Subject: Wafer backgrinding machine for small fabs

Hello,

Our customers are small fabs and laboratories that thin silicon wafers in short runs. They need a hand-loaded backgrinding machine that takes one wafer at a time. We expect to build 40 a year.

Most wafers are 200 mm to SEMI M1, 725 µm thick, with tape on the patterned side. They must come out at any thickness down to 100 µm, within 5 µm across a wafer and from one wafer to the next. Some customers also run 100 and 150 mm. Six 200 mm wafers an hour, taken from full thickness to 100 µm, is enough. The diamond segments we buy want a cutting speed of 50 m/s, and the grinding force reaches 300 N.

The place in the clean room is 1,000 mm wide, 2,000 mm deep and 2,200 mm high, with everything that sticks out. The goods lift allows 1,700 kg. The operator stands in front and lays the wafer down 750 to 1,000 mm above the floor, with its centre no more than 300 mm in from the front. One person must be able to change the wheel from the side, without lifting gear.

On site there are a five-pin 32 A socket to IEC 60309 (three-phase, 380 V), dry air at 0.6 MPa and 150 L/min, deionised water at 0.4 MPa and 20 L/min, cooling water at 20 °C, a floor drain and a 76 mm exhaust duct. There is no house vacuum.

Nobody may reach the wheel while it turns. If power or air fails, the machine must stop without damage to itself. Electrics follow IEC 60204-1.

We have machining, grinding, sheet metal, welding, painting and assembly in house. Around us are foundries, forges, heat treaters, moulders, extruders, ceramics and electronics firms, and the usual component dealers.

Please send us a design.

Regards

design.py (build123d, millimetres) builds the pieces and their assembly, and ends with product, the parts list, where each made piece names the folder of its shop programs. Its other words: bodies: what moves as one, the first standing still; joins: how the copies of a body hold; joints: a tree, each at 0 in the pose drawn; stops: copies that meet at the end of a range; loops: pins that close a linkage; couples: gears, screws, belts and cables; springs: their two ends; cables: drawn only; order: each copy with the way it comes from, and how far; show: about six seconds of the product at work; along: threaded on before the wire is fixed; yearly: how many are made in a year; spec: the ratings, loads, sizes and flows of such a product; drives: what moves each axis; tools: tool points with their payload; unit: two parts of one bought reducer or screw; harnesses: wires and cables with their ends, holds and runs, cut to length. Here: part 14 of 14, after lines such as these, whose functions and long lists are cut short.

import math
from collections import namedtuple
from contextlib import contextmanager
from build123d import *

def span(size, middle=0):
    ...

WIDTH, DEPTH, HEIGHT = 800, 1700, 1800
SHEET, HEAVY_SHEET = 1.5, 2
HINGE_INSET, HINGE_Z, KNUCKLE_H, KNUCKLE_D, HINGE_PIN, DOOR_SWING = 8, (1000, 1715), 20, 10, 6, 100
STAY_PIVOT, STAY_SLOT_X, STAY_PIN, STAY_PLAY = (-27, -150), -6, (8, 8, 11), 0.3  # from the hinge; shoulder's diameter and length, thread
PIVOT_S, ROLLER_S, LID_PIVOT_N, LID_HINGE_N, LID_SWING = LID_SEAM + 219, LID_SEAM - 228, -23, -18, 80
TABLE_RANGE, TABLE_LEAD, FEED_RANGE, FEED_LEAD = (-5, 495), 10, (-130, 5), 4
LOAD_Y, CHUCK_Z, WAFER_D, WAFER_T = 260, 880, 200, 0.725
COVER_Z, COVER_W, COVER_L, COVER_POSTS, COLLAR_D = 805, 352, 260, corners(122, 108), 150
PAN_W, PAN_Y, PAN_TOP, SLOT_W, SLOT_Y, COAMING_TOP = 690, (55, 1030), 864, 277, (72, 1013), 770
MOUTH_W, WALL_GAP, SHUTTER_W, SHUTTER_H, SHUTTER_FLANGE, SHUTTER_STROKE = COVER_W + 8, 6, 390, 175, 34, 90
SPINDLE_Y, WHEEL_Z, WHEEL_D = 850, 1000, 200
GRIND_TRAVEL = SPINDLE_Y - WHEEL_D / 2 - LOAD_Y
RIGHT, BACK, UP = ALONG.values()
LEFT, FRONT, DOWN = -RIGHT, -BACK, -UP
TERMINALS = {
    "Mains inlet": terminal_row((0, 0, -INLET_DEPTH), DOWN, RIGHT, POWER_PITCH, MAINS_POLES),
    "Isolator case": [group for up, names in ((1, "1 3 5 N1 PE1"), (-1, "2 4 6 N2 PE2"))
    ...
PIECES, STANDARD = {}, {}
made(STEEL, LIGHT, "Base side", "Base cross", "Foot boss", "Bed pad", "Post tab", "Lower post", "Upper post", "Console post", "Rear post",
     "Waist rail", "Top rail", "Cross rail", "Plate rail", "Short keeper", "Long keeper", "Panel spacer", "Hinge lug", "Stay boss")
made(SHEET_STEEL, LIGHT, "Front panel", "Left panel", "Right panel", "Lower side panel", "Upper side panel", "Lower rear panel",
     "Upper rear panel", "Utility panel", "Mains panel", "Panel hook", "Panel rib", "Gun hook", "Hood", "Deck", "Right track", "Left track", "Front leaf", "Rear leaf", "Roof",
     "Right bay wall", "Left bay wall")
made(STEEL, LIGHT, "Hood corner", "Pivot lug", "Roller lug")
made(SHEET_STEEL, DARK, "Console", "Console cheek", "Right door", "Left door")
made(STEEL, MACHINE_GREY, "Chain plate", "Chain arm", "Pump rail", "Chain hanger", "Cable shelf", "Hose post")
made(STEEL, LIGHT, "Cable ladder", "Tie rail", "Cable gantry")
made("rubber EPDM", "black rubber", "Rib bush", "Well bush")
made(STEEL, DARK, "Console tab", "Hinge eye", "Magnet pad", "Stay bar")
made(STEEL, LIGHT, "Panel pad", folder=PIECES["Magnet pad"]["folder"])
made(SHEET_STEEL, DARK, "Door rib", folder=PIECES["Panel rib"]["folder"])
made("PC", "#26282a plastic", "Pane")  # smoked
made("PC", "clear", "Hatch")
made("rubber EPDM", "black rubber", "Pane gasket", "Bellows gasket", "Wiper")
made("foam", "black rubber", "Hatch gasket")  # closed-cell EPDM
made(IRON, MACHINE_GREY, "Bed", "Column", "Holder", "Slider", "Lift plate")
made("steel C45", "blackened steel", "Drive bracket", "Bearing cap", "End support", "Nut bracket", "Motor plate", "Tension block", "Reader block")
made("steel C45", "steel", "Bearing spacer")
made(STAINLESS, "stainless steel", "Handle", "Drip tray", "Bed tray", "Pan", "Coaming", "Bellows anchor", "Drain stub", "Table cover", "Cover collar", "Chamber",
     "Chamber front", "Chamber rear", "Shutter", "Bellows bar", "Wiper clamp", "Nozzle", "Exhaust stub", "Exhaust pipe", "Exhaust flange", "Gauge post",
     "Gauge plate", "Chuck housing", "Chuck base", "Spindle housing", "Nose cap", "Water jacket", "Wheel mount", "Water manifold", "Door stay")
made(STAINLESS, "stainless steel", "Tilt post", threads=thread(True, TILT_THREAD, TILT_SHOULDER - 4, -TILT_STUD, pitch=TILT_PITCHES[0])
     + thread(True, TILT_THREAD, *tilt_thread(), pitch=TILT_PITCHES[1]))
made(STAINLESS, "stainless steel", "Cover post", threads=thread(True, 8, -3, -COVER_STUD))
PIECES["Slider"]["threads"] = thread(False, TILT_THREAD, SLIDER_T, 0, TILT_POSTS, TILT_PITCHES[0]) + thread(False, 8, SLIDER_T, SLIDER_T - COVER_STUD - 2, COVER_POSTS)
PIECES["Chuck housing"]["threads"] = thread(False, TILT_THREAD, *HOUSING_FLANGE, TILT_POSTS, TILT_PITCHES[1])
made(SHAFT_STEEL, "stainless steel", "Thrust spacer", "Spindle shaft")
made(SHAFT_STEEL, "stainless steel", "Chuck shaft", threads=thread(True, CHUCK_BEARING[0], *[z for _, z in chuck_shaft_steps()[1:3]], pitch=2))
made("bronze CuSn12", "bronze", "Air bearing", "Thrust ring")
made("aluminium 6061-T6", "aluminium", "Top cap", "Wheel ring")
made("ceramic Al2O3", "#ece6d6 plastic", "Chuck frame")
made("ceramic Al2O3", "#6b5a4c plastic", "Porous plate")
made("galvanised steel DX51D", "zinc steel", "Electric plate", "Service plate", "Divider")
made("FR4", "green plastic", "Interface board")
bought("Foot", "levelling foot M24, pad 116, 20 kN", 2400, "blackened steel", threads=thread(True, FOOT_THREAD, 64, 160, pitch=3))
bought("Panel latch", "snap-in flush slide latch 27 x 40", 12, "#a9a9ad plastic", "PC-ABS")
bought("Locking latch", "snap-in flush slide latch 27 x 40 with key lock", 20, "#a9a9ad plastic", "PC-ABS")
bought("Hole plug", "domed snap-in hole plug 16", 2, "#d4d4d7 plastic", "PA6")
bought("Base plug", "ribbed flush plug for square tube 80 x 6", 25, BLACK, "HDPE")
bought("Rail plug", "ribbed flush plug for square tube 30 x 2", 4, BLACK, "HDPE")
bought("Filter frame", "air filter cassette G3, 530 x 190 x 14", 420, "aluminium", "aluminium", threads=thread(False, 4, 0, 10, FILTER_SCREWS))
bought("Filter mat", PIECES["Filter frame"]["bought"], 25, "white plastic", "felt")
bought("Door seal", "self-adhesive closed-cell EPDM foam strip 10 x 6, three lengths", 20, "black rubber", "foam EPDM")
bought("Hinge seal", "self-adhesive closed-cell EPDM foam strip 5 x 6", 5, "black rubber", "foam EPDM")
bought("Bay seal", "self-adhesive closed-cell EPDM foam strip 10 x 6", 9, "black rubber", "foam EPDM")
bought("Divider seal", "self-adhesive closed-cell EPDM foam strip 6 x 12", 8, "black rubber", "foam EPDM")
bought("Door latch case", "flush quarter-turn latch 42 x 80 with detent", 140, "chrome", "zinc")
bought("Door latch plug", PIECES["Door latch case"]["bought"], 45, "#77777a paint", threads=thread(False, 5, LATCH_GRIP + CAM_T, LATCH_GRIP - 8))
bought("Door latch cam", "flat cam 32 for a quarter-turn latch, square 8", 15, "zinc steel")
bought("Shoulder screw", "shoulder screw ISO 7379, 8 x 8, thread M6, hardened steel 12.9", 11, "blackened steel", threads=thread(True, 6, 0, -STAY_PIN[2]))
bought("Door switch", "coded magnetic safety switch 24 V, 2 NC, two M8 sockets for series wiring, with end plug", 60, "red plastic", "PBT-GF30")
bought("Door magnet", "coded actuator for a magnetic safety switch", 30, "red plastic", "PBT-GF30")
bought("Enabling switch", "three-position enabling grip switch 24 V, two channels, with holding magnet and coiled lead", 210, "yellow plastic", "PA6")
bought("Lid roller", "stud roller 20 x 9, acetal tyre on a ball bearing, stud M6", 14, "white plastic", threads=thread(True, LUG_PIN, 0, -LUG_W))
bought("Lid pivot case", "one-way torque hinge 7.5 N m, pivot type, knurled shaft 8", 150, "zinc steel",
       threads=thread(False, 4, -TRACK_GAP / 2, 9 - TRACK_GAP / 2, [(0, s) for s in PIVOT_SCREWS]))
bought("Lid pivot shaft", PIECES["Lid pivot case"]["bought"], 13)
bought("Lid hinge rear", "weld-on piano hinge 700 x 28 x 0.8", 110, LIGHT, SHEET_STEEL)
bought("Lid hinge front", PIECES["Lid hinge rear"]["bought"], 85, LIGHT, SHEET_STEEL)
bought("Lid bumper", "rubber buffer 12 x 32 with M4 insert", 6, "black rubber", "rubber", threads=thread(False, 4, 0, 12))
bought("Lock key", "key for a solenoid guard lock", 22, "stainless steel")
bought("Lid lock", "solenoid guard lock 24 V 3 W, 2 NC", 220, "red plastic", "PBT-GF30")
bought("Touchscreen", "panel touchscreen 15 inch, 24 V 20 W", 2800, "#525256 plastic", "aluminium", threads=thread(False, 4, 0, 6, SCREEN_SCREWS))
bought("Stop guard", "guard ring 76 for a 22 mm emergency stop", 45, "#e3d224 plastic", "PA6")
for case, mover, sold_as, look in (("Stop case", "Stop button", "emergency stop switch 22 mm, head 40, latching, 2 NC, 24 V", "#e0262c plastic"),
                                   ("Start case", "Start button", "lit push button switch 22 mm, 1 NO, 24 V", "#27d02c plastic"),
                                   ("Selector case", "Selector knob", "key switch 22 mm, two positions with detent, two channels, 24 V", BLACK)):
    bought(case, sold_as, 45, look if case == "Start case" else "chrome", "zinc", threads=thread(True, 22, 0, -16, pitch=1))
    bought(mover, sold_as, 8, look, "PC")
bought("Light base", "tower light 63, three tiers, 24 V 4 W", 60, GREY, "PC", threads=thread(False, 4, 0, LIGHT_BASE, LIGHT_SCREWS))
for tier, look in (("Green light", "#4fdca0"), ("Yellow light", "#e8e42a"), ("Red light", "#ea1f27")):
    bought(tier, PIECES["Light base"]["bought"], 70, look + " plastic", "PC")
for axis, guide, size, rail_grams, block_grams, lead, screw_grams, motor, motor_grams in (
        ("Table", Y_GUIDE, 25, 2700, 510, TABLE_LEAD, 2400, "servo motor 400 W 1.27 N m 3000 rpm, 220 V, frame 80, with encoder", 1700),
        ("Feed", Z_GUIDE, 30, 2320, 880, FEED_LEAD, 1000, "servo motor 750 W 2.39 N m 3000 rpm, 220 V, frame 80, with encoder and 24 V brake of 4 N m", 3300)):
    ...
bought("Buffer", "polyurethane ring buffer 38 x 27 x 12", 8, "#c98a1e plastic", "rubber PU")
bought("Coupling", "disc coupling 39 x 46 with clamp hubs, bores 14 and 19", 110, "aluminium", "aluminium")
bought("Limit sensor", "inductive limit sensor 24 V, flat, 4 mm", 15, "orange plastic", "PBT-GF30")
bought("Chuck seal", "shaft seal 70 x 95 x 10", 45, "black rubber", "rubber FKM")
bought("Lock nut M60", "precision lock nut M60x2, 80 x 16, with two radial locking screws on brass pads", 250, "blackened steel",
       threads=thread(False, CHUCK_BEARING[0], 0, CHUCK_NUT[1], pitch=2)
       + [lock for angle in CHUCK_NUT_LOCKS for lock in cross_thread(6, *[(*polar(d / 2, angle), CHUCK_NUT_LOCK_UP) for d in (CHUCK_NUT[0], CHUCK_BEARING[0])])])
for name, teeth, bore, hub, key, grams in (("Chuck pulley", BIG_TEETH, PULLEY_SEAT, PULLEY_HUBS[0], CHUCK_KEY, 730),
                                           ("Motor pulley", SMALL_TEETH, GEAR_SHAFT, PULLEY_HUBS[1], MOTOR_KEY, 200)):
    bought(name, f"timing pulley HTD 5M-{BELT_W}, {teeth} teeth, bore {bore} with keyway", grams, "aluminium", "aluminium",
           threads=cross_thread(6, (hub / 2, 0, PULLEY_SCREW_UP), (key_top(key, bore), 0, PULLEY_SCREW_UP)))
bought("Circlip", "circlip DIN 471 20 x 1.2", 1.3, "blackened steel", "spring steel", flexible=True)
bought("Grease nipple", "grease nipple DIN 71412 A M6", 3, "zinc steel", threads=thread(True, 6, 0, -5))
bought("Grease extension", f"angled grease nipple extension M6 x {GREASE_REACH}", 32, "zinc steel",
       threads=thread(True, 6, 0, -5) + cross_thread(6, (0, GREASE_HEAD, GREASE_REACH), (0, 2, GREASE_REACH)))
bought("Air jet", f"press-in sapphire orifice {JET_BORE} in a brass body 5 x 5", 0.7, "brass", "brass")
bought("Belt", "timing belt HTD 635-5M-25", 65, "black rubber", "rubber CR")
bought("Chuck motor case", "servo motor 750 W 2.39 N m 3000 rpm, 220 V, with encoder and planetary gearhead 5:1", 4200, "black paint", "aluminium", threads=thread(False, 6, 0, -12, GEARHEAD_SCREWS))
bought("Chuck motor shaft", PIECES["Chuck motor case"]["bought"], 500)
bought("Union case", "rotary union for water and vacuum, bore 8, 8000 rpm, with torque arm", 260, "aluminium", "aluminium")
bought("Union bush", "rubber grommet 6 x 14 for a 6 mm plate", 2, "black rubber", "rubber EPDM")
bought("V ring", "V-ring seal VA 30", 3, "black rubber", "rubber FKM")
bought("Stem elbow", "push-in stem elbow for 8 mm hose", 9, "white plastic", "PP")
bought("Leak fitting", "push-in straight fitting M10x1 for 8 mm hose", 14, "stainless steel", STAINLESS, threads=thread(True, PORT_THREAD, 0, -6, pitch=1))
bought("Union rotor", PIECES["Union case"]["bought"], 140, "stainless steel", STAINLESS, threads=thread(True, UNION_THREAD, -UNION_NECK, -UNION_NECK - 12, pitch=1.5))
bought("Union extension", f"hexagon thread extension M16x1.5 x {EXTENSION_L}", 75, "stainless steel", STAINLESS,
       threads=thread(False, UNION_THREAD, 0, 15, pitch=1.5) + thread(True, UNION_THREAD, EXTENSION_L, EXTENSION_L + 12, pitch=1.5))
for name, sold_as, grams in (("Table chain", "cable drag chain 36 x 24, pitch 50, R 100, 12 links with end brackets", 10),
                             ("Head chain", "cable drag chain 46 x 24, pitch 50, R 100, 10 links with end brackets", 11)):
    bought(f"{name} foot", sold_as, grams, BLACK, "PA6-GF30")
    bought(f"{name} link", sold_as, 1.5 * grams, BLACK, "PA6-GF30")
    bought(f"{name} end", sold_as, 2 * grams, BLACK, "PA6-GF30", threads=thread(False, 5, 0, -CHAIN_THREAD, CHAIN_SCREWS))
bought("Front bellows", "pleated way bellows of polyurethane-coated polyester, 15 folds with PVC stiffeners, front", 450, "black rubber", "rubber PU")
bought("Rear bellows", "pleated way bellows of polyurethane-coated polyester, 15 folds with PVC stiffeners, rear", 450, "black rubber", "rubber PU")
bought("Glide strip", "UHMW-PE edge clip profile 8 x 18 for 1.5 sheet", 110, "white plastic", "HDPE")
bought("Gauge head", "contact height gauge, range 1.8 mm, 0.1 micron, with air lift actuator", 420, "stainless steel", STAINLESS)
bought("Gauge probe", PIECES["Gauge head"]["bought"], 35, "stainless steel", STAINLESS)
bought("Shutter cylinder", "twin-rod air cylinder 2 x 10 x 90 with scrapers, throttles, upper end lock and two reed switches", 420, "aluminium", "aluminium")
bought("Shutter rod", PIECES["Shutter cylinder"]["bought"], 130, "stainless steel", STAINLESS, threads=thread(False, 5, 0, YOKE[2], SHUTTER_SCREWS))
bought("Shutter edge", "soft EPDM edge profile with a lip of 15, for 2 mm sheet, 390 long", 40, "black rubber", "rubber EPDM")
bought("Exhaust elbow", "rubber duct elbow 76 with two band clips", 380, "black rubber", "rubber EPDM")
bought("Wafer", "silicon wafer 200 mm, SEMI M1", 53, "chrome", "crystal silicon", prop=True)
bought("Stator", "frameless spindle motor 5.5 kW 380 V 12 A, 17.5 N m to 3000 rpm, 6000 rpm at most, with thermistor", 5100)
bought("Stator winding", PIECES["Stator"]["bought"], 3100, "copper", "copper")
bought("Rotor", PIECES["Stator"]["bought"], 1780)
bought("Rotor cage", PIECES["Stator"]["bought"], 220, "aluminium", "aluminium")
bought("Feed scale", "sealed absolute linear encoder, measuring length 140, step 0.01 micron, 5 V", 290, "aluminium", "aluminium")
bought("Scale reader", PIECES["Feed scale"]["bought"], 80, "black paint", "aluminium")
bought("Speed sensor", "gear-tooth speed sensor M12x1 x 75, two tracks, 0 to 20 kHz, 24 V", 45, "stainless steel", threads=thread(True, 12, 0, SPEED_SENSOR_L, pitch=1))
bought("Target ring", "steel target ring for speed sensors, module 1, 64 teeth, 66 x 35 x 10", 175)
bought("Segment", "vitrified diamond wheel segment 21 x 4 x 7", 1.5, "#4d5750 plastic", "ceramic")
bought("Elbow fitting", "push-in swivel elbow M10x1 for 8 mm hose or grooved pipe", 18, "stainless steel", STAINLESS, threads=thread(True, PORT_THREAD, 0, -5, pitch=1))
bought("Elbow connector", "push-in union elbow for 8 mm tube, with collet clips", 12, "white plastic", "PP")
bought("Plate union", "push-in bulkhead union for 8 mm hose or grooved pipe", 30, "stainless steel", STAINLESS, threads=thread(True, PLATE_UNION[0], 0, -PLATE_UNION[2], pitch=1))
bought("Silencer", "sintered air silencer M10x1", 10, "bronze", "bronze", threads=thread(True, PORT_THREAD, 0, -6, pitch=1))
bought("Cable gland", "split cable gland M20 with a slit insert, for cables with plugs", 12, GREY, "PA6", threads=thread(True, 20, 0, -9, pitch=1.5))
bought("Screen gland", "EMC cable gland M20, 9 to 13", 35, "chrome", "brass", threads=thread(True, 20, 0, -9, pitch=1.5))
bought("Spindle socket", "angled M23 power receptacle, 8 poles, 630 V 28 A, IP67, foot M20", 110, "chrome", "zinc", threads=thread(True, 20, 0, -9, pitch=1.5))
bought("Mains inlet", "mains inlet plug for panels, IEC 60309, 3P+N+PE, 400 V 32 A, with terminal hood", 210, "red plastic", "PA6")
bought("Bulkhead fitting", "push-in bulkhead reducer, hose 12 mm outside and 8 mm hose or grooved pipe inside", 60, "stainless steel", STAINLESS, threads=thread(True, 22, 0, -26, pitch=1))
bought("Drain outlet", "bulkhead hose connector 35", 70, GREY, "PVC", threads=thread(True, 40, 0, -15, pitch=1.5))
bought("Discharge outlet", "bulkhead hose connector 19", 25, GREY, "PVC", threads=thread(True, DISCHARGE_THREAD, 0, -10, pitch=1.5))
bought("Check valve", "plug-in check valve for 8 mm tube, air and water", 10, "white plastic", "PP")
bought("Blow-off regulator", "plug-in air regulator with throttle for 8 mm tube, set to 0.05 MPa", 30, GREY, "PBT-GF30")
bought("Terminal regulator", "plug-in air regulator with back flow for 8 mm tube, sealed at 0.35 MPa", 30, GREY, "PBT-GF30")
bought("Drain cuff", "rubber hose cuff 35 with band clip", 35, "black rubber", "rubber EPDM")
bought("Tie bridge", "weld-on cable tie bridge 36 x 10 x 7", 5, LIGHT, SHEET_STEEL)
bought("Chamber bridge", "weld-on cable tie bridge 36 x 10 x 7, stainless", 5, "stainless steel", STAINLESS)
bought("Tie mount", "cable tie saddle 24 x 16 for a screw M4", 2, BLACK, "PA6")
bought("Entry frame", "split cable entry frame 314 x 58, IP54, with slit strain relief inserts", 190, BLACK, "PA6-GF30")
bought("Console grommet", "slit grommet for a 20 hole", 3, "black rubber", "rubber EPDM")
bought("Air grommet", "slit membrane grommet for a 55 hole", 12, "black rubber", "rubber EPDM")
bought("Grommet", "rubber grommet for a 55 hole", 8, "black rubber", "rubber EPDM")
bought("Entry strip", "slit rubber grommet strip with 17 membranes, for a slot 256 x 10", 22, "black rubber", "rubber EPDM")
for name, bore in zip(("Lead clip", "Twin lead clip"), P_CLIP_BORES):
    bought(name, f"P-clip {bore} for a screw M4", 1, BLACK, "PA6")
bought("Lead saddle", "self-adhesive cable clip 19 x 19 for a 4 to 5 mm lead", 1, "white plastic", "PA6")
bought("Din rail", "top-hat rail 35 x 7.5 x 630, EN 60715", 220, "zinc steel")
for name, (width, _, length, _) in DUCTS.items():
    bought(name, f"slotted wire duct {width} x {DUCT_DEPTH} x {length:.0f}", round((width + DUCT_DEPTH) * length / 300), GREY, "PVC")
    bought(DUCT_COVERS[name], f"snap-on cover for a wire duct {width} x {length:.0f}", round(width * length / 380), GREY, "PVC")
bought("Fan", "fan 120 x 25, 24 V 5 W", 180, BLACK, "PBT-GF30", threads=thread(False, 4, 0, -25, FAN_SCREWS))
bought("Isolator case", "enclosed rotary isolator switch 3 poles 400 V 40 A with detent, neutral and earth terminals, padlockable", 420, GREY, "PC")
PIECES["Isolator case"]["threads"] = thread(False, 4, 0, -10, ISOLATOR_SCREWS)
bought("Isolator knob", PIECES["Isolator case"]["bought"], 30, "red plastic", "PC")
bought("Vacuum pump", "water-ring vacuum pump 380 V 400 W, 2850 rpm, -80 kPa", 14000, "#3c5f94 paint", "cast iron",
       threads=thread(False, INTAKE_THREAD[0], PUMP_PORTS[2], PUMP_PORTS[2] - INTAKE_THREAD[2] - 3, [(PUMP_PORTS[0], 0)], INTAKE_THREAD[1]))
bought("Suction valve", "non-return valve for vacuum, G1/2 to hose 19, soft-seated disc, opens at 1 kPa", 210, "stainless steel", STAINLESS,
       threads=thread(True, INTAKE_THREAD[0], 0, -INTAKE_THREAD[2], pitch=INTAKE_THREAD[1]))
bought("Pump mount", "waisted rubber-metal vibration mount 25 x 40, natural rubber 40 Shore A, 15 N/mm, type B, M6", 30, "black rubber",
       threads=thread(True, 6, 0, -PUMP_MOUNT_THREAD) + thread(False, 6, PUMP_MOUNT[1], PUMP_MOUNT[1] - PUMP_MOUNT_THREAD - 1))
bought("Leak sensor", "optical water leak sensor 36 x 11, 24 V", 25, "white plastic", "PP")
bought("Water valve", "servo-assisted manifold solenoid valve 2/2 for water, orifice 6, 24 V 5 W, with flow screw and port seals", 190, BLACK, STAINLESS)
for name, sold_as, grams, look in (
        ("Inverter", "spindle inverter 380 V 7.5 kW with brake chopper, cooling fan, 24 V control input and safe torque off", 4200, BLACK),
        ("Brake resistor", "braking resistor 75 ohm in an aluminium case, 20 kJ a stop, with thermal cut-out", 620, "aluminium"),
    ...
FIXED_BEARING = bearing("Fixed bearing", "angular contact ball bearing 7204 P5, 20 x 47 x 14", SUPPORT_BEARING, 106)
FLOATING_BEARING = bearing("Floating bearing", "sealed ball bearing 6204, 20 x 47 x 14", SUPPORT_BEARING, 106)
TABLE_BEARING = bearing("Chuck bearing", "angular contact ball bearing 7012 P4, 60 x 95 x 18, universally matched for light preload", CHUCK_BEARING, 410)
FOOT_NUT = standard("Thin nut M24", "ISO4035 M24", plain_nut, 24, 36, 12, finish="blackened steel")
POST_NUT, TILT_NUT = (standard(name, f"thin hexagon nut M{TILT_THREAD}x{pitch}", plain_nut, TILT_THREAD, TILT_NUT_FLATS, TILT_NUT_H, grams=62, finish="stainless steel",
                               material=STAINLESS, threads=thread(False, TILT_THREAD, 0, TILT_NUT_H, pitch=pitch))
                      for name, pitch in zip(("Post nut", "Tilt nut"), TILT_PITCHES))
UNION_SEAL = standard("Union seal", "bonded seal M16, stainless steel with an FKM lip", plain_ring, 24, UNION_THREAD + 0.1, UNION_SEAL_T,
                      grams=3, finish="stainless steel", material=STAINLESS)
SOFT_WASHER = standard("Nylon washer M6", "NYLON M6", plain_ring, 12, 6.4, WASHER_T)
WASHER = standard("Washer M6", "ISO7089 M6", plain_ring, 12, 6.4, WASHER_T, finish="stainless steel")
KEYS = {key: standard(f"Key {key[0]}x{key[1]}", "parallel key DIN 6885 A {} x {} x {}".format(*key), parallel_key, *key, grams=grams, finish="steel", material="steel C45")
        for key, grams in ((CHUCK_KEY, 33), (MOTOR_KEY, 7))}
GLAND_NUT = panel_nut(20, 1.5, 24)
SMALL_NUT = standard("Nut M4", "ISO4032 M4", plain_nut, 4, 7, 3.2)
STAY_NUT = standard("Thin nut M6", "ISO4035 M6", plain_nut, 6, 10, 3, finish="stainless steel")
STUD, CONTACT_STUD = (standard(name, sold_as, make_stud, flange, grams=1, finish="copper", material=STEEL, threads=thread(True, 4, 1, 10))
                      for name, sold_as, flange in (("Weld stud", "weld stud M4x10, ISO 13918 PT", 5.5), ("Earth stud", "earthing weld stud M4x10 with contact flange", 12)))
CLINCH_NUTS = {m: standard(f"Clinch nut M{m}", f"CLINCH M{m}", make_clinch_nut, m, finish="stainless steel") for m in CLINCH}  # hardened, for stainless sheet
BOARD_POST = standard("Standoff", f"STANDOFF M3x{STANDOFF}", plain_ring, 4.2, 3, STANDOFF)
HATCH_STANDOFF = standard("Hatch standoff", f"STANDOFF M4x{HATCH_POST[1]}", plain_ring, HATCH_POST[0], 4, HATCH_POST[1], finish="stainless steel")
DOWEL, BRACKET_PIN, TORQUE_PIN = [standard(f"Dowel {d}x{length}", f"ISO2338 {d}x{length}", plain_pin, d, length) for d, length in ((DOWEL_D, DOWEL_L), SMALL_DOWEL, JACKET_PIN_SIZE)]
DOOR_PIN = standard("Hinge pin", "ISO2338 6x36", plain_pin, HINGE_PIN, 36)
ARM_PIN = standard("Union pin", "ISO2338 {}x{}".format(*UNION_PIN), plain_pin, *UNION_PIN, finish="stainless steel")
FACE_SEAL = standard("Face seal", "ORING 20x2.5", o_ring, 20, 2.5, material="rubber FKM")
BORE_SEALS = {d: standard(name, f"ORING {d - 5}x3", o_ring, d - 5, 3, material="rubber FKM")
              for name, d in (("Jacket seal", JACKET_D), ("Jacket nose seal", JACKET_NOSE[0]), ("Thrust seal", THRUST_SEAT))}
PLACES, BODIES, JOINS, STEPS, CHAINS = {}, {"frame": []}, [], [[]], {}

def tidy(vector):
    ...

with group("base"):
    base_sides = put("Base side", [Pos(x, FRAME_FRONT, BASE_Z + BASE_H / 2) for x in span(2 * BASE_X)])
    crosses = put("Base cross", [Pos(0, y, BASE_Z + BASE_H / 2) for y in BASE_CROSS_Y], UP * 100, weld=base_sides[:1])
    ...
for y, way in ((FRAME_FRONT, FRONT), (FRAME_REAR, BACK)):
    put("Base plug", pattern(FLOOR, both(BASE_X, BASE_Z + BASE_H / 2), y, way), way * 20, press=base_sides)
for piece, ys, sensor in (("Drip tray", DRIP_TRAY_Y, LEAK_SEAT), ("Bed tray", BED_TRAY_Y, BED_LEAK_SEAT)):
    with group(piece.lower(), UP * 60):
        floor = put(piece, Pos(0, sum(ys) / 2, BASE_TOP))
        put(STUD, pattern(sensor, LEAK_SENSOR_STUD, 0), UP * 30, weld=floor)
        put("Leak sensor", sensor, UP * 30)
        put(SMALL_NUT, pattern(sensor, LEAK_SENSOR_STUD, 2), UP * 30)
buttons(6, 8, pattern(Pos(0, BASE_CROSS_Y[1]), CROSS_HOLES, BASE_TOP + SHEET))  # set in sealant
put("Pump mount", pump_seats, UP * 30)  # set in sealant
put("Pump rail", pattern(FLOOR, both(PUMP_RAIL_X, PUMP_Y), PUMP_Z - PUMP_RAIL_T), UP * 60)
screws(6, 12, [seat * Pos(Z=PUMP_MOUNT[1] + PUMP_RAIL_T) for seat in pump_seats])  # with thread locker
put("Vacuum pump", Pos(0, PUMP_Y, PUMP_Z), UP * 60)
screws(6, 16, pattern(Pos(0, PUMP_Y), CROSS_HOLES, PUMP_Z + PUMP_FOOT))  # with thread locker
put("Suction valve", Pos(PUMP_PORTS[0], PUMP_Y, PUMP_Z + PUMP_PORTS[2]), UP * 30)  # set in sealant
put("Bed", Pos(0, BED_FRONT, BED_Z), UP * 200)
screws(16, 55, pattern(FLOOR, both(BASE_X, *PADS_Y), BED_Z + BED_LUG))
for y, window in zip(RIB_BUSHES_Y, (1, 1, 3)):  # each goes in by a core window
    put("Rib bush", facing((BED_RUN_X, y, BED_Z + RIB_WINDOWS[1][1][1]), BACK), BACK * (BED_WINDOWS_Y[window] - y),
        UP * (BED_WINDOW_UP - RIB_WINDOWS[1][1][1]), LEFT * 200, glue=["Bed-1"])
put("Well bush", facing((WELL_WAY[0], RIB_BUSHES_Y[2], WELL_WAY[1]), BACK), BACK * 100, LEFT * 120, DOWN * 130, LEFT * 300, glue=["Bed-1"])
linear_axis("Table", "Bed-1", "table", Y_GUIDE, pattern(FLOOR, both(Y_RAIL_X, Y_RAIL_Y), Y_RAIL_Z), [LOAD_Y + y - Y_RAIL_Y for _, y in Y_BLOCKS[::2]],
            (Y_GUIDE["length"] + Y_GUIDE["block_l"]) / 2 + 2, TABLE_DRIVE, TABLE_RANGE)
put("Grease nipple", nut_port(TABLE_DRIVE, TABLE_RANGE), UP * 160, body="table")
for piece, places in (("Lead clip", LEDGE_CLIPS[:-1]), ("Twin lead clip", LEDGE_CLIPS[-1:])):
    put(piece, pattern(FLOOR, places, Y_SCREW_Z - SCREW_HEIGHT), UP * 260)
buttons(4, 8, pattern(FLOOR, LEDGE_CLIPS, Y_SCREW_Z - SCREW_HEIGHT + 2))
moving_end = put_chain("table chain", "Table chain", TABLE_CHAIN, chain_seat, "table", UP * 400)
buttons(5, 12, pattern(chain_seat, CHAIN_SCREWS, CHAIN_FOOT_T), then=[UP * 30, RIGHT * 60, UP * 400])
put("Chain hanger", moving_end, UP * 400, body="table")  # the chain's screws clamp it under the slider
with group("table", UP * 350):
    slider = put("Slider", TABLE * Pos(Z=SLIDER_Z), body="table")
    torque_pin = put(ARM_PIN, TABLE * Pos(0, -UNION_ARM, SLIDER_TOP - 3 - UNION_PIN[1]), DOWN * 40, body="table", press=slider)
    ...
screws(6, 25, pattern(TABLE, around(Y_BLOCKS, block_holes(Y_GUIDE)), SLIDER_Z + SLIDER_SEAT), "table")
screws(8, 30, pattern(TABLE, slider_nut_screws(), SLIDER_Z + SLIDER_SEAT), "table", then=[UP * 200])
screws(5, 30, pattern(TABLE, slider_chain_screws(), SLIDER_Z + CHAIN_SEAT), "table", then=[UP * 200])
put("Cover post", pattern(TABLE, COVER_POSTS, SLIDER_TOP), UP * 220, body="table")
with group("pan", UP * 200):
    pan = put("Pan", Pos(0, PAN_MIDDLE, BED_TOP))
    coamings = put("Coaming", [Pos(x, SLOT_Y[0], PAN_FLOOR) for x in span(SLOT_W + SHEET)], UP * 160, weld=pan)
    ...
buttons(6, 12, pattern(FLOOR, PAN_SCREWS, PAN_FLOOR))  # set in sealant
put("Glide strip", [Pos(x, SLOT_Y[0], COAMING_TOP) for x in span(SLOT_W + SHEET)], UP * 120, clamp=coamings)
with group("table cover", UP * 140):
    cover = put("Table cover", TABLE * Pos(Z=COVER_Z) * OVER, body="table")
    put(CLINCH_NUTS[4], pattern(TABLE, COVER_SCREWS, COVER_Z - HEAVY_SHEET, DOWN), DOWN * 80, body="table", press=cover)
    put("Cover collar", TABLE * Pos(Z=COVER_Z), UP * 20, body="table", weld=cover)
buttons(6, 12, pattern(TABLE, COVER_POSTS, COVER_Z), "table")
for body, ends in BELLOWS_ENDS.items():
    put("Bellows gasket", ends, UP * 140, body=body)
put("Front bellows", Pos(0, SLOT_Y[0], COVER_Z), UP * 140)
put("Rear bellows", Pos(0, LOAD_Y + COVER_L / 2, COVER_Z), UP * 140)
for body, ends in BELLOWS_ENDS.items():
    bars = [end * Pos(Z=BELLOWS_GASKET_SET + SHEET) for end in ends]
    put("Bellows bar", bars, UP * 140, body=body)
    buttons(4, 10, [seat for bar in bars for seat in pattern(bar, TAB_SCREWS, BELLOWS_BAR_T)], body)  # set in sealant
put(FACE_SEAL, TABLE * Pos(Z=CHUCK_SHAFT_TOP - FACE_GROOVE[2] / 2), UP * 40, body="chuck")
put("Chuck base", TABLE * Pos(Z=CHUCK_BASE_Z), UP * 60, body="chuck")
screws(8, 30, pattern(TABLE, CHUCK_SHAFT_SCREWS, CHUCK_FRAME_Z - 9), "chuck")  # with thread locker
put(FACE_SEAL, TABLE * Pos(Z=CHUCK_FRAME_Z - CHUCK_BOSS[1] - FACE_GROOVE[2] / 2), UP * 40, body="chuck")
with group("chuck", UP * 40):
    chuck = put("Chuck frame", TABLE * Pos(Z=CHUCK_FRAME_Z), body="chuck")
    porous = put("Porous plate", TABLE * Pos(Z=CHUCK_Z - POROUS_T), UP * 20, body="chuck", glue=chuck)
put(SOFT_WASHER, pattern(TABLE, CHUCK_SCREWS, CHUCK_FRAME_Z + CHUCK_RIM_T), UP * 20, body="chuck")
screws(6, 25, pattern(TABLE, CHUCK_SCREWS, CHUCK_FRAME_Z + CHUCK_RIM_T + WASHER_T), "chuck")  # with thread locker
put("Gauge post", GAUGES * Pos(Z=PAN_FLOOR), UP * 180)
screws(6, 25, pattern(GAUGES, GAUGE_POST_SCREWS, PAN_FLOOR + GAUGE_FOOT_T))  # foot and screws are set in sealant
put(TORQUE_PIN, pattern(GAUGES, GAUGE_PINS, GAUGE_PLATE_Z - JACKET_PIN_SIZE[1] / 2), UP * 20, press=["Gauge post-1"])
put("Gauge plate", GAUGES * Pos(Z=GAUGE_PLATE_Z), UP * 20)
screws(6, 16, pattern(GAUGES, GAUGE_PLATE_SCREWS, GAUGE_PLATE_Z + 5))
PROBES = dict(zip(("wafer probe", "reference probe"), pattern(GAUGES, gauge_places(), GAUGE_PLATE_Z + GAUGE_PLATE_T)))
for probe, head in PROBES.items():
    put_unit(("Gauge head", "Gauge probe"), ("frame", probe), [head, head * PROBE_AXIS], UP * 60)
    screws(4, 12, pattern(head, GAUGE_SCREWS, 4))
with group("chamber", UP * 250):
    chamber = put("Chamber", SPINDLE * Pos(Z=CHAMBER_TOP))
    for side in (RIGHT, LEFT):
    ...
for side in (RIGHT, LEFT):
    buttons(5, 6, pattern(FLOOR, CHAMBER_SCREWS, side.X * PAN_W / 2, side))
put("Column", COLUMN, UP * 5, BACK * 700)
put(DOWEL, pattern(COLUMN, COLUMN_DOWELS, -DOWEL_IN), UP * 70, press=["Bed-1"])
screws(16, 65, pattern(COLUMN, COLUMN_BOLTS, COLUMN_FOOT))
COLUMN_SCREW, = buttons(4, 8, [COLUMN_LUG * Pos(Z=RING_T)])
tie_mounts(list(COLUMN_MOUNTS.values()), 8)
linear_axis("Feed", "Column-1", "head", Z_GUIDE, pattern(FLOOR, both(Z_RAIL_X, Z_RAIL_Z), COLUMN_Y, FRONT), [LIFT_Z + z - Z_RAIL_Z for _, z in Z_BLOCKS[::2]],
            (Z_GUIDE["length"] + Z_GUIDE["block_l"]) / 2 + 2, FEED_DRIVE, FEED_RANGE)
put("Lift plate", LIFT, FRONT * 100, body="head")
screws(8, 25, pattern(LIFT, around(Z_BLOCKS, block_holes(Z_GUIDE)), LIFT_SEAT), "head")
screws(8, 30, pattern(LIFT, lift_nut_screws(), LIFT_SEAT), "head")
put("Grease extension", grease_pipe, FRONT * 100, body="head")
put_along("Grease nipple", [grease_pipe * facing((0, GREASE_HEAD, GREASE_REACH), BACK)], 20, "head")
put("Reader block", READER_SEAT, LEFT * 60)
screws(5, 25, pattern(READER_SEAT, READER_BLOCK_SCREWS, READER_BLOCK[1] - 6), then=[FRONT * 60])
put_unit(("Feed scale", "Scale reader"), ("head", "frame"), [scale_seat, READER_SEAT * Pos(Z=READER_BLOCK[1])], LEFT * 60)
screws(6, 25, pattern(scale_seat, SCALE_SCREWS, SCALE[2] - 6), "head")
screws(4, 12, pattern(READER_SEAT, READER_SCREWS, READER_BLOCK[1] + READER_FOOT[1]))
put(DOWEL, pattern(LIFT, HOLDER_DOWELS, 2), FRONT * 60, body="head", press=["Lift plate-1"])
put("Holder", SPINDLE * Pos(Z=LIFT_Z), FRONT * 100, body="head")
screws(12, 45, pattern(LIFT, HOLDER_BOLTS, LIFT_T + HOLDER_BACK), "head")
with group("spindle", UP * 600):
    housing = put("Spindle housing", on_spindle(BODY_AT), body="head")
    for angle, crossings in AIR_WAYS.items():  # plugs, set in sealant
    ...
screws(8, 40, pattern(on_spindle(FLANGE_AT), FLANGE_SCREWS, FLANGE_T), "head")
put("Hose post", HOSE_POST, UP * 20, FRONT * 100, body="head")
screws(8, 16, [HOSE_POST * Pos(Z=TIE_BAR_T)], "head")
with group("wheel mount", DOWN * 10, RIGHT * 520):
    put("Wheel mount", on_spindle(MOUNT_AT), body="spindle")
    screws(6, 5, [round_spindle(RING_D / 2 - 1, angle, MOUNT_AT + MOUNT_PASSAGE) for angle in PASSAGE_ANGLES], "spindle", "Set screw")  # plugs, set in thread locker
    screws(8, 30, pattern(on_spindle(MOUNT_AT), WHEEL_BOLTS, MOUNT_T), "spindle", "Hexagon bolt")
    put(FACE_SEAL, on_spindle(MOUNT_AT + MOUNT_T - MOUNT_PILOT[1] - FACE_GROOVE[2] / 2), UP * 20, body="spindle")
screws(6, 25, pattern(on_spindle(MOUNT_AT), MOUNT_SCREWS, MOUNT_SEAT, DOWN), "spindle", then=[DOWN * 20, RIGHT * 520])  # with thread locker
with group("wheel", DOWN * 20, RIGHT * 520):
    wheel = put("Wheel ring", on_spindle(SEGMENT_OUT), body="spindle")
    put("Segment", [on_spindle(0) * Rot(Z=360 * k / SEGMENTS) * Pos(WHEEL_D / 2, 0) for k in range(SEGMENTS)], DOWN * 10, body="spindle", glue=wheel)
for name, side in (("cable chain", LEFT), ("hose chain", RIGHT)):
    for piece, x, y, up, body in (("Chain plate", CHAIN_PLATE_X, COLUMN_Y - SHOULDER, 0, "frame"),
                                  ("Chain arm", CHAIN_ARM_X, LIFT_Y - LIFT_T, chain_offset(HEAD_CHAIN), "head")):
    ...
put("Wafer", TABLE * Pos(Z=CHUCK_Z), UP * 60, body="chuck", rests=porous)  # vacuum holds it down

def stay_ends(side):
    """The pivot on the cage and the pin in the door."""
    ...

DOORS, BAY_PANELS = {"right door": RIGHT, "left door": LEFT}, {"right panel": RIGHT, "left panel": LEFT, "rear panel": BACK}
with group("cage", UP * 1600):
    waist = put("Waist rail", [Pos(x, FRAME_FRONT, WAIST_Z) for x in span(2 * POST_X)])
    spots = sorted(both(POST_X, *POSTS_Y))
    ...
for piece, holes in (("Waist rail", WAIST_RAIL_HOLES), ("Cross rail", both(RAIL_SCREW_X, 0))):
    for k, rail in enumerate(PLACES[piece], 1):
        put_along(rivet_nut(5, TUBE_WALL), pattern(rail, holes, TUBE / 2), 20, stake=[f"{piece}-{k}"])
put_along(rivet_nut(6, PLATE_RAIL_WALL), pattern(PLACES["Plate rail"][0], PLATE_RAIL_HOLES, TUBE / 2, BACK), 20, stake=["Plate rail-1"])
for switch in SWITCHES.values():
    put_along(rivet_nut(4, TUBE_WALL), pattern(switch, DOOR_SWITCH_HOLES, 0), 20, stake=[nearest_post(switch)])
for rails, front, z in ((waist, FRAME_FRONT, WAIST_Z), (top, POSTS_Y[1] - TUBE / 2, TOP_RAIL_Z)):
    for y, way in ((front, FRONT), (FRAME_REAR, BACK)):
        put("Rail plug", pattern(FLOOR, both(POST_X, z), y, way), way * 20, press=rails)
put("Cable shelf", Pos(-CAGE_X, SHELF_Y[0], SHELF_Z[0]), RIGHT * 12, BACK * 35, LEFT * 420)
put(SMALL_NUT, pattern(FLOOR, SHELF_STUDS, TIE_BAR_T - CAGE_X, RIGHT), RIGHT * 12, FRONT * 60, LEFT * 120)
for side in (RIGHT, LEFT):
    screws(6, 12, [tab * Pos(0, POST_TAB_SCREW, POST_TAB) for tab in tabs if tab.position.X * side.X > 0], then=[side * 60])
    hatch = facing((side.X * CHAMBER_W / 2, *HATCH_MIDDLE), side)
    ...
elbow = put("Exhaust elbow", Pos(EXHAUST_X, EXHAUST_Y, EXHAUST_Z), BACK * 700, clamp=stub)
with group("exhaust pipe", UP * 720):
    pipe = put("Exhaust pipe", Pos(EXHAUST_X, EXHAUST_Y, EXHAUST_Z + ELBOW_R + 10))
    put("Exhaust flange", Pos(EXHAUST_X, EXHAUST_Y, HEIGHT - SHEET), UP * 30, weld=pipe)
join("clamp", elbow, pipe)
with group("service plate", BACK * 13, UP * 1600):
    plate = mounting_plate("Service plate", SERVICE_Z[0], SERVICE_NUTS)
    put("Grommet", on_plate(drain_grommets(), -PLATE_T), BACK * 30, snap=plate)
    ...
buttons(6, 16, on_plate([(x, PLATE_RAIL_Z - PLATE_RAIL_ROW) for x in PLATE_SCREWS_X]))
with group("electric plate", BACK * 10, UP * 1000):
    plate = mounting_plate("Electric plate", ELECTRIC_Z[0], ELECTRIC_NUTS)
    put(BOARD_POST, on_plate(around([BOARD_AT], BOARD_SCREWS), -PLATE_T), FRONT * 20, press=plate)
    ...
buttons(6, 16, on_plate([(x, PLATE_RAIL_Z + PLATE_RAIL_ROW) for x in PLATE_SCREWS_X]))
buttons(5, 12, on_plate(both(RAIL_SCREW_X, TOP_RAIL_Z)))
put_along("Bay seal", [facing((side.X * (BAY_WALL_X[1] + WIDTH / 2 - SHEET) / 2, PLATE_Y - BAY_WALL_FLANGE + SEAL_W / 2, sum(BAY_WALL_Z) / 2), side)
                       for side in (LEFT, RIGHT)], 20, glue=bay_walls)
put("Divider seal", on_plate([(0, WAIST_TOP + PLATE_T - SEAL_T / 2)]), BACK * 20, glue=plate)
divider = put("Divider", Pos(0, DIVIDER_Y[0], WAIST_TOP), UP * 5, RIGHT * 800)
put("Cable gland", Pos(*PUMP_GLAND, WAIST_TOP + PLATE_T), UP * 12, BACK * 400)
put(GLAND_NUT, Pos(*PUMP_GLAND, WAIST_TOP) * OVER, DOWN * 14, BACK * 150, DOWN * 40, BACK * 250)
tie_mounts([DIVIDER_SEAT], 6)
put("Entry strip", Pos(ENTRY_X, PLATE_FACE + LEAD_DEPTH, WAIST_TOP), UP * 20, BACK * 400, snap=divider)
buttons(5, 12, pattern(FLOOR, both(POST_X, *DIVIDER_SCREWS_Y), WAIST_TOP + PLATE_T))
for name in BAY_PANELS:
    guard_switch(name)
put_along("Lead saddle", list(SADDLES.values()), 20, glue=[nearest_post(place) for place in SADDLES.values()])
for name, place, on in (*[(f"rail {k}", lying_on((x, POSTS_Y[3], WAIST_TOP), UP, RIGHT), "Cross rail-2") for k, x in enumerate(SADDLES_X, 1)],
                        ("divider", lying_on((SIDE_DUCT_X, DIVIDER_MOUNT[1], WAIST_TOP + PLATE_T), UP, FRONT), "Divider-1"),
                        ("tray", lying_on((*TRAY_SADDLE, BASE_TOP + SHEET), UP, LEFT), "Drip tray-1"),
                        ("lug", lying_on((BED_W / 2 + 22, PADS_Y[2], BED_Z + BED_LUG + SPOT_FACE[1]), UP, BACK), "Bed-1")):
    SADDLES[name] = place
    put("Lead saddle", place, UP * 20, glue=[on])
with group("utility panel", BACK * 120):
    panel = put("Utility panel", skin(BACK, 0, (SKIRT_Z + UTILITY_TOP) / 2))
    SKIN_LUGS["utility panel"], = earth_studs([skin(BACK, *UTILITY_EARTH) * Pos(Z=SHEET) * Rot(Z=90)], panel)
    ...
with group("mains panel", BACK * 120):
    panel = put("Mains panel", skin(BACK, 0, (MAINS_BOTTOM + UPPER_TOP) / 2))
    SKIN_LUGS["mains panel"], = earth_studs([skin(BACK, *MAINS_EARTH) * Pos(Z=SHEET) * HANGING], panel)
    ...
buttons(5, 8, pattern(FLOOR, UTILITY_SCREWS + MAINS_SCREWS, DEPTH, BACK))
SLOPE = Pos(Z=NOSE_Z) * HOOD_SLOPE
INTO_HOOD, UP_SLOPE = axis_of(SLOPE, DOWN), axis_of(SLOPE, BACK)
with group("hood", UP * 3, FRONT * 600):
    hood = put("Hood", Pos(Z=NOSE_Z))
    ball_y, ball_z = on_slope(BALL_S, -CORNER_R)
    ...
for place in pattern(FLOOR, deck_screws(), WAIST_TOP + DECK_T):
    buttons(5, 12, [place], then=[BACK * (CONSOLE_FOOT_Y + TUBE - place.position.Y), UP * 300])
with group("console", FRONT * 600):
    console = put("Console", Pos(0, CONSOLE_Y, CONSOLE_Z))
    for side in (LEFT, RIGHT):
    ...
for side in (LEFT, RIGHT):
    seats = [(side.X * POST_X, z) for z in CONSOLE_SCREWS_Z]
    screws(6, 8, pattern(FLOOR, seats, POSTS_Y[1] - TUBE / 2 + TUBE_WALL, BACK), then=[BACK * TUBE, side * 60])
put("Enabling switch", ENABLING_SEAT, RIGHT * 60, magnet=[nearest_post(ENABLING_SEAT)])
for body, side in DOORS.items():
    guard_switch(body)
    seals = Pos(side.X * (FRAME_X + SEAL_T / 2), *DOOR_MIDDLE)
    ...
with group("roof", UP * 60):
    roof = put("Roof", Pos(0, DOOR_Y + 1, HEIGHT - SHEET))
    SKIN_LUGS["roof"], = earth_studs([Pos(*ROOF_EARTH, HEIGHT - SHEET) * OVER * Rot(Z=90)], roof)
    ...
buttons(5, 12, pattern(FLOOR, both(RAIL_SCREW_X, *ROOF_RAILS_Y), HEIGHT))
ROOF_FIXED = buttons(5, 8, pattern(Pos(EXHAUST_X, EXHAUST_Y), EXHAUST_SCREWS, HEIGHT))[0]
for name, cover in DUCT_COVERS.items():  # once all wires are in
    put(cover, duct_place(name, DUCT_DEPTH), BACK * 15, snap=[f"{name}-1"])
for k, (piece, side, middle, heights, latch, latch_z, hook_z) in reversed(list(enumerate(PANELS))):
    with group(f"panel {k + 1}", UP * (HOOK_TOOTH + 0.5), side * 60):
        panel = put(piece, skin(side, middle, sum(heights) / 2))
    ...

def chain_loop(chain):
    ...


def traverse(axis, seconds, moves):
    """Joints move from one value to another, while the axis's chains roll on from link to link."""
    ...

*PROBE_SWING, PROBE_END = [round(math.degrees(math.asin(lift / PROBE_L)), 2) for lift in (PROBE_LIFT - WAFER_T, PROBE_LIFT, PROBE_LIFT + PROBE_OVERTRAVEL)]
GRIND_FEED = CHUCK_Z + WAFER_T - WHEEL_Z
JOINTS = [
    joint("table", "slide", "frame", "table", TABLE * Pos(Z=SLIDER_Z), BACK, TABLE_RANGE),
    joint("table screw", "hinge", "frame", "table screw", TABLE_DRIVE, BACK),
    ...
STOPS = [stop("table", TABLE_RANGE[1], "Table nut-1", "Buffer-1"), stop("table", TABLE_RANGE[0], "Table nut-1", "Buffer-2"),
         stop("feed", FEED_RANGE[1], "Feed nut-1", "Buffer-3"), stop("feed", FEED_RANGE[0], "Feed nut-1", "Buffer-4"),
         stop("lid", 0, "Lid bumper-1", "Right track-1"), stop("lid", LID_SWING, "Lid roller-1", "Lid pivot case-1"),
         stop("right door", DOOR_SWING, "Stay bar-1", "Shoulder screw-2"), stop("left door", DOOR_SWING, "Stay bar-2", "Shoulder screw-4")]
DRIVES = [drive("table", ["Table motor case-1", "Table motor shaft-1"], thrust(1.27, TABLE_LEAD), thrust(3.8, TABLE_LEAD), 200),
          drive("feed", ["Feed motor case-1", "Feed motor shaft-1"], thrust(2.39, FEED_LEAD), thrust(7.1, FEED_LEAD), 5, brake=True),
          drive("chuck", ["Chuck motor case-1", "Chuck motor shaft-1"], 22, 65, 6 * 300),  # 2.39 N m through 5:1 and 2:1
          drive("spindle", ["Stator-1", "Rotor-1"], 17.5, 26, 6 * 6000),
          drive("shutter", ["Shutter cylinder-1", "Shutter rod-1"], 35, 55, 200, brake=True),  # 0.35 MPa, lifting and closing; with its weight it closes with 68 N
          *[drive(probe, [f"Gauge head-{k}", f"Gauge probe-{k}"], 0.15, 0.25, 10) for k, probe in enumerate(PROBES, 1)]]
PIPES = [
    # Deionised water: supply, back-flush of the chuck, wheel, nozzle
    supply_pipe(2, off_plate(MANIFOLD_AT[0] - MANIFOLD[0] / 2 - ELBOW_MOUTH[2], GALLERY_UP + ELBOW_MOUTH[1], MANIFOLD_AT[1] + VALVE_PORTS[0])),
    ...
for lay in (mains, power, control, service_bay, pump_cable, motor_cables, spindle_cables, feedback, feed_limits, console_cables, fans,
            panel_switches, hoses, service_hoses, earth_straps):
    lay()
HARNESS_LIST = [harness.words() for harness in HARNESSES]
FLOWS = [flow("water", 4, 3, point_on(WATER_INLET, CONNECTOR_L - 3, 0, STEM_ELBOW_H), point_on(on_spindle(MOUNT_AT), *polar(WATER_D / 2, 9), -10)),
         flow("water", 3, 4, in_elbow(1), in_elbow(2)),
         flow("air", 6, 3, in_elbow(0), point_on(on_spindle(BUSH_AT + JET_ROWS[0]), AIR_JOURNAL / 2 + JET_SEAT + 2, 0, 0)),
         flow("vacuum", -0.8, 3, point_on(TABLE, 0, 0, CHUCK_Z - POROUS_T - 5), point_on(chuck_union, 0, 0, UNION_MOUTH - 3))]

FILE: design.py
product = {
    "name": "Wafer backgrinder",
    "yearly": 40,

    "pieces": PIECES,
    "bodies": BODIES,
    "joins": JOINS,
    "joints": JOINTS,
    "stops": STOPS,
    "loops": [{"between": ["frame", "front leaf"], "type": "slot", "at": tidy((SLOPE * Pos(0, ROLLER_S, LID_PIVOT_N)).position),
               "axis": tidy(RIGHT), "along": tidy(UP_SLOPE)},
              *[{"between": [door, door + " stay"], "type": "slot", "at": tidy(stay_ends(side)[1] + DOWN * STAY_PIN[1] / 2), "axis": tidy(UP), "along": tidy(BACK)}
                for door, side in DOORS.items()],
              *map(chain_loop, CHAINS.values())],
    "couples": [{"follows": "table screw", "drive": "table", "ratio": -360 / TABLE_LEAD, "between": ["Table screw-1", "Table nut-1"], "unit": True},
                {"follows": "feed screw", "drive": "feed", "ratio": -360 / FEED_LEAD, "between": ["Feed screw-1", "Feed nut-1"], "unit": True},
                {"follows": "chuck motor", "drive": "chuck", "between": ["Motor pulley-1", "Chuck pulley-1"], "belt": "Belt-1"}],
    "springs": [{"copy": f"{end} bellows-1", "from": ["frame", [0, y, COVER_Z - SHEET]], "to": ["table", [0, edge, COVER_Z - SHEET]]}
                for end, y, edge in zip(("Front", "Rear"), SLOT_Y, span(COVER_L, LOAD_Y))],
    "drives": DRIVES,
    "tools": [{"on": "Porous plate-1", "at": [0, LOAD_Y, CHUCK_Z], "payload_kg": 30},
              {"on": "Wheel mount-1", "at": [0, SPINDLE_Y, WHEEL_Z], "payload_kg": 3}],
    "harnesses": HARNESS_LIST,
    "cables": PIPES,
    "order": STEPS[0],
    "show": [{"move": {"lid": LID_SWING, "selector": 90, "right door latch": 90}, "seconds": 0.8},
             {"move": {"lid": 0, "right door": DOOR_SWING}, "seconds": 0.8},
             *traverse("table", 1, {"table": (0, GRIND_TRAVEL)}),
             {"move": {"shutter": SHUTTER_STROKE, **dict(zip(PROBES, PROBE_SWING))}, "seconds": 0.4},
             *traverse("feed", 1.2, {"feed": (0, GRIND_FEED), "spindle": (0, 1080), "chuck": (0, -180)}),
             {"move": {"spindle": 2160, "chuck": -360}, "seconds": 1.2, "steady": True},
             *traverse("feed", 0.6, {"feed": (GRIND_FEED, 0), "shutter": (SHUTTER_STROKE, 0), **{probe: (swing, 0) for probe, swing in zip(PROBES, PROBE_SWING)}}),
             *traverse("table", 0.8, {"table": (GRIND_TRAVEL, 0), "right door": (DOOR_SWING, 0)}),
             {"move": {"selector": 0, "right door latch": 0}, "seconds": 0.2}],
    "spec": {"size": [WIDTH, None, 1940], "grams": 1_500_000, "wafer": WAFER_D, "rpm": 6000, "volts": 380, "watts": 8200,
             "loads": [{"on": "Porous plate-1", "newtons": 300, "way": [0, 0, -1]}], "flows": FLOWS,
             "mates": [["Chuck frame-1", "wafer chuck 200", [0, LOAD_Y, CHUCK_Z], [0, 0, 1]]]},
}
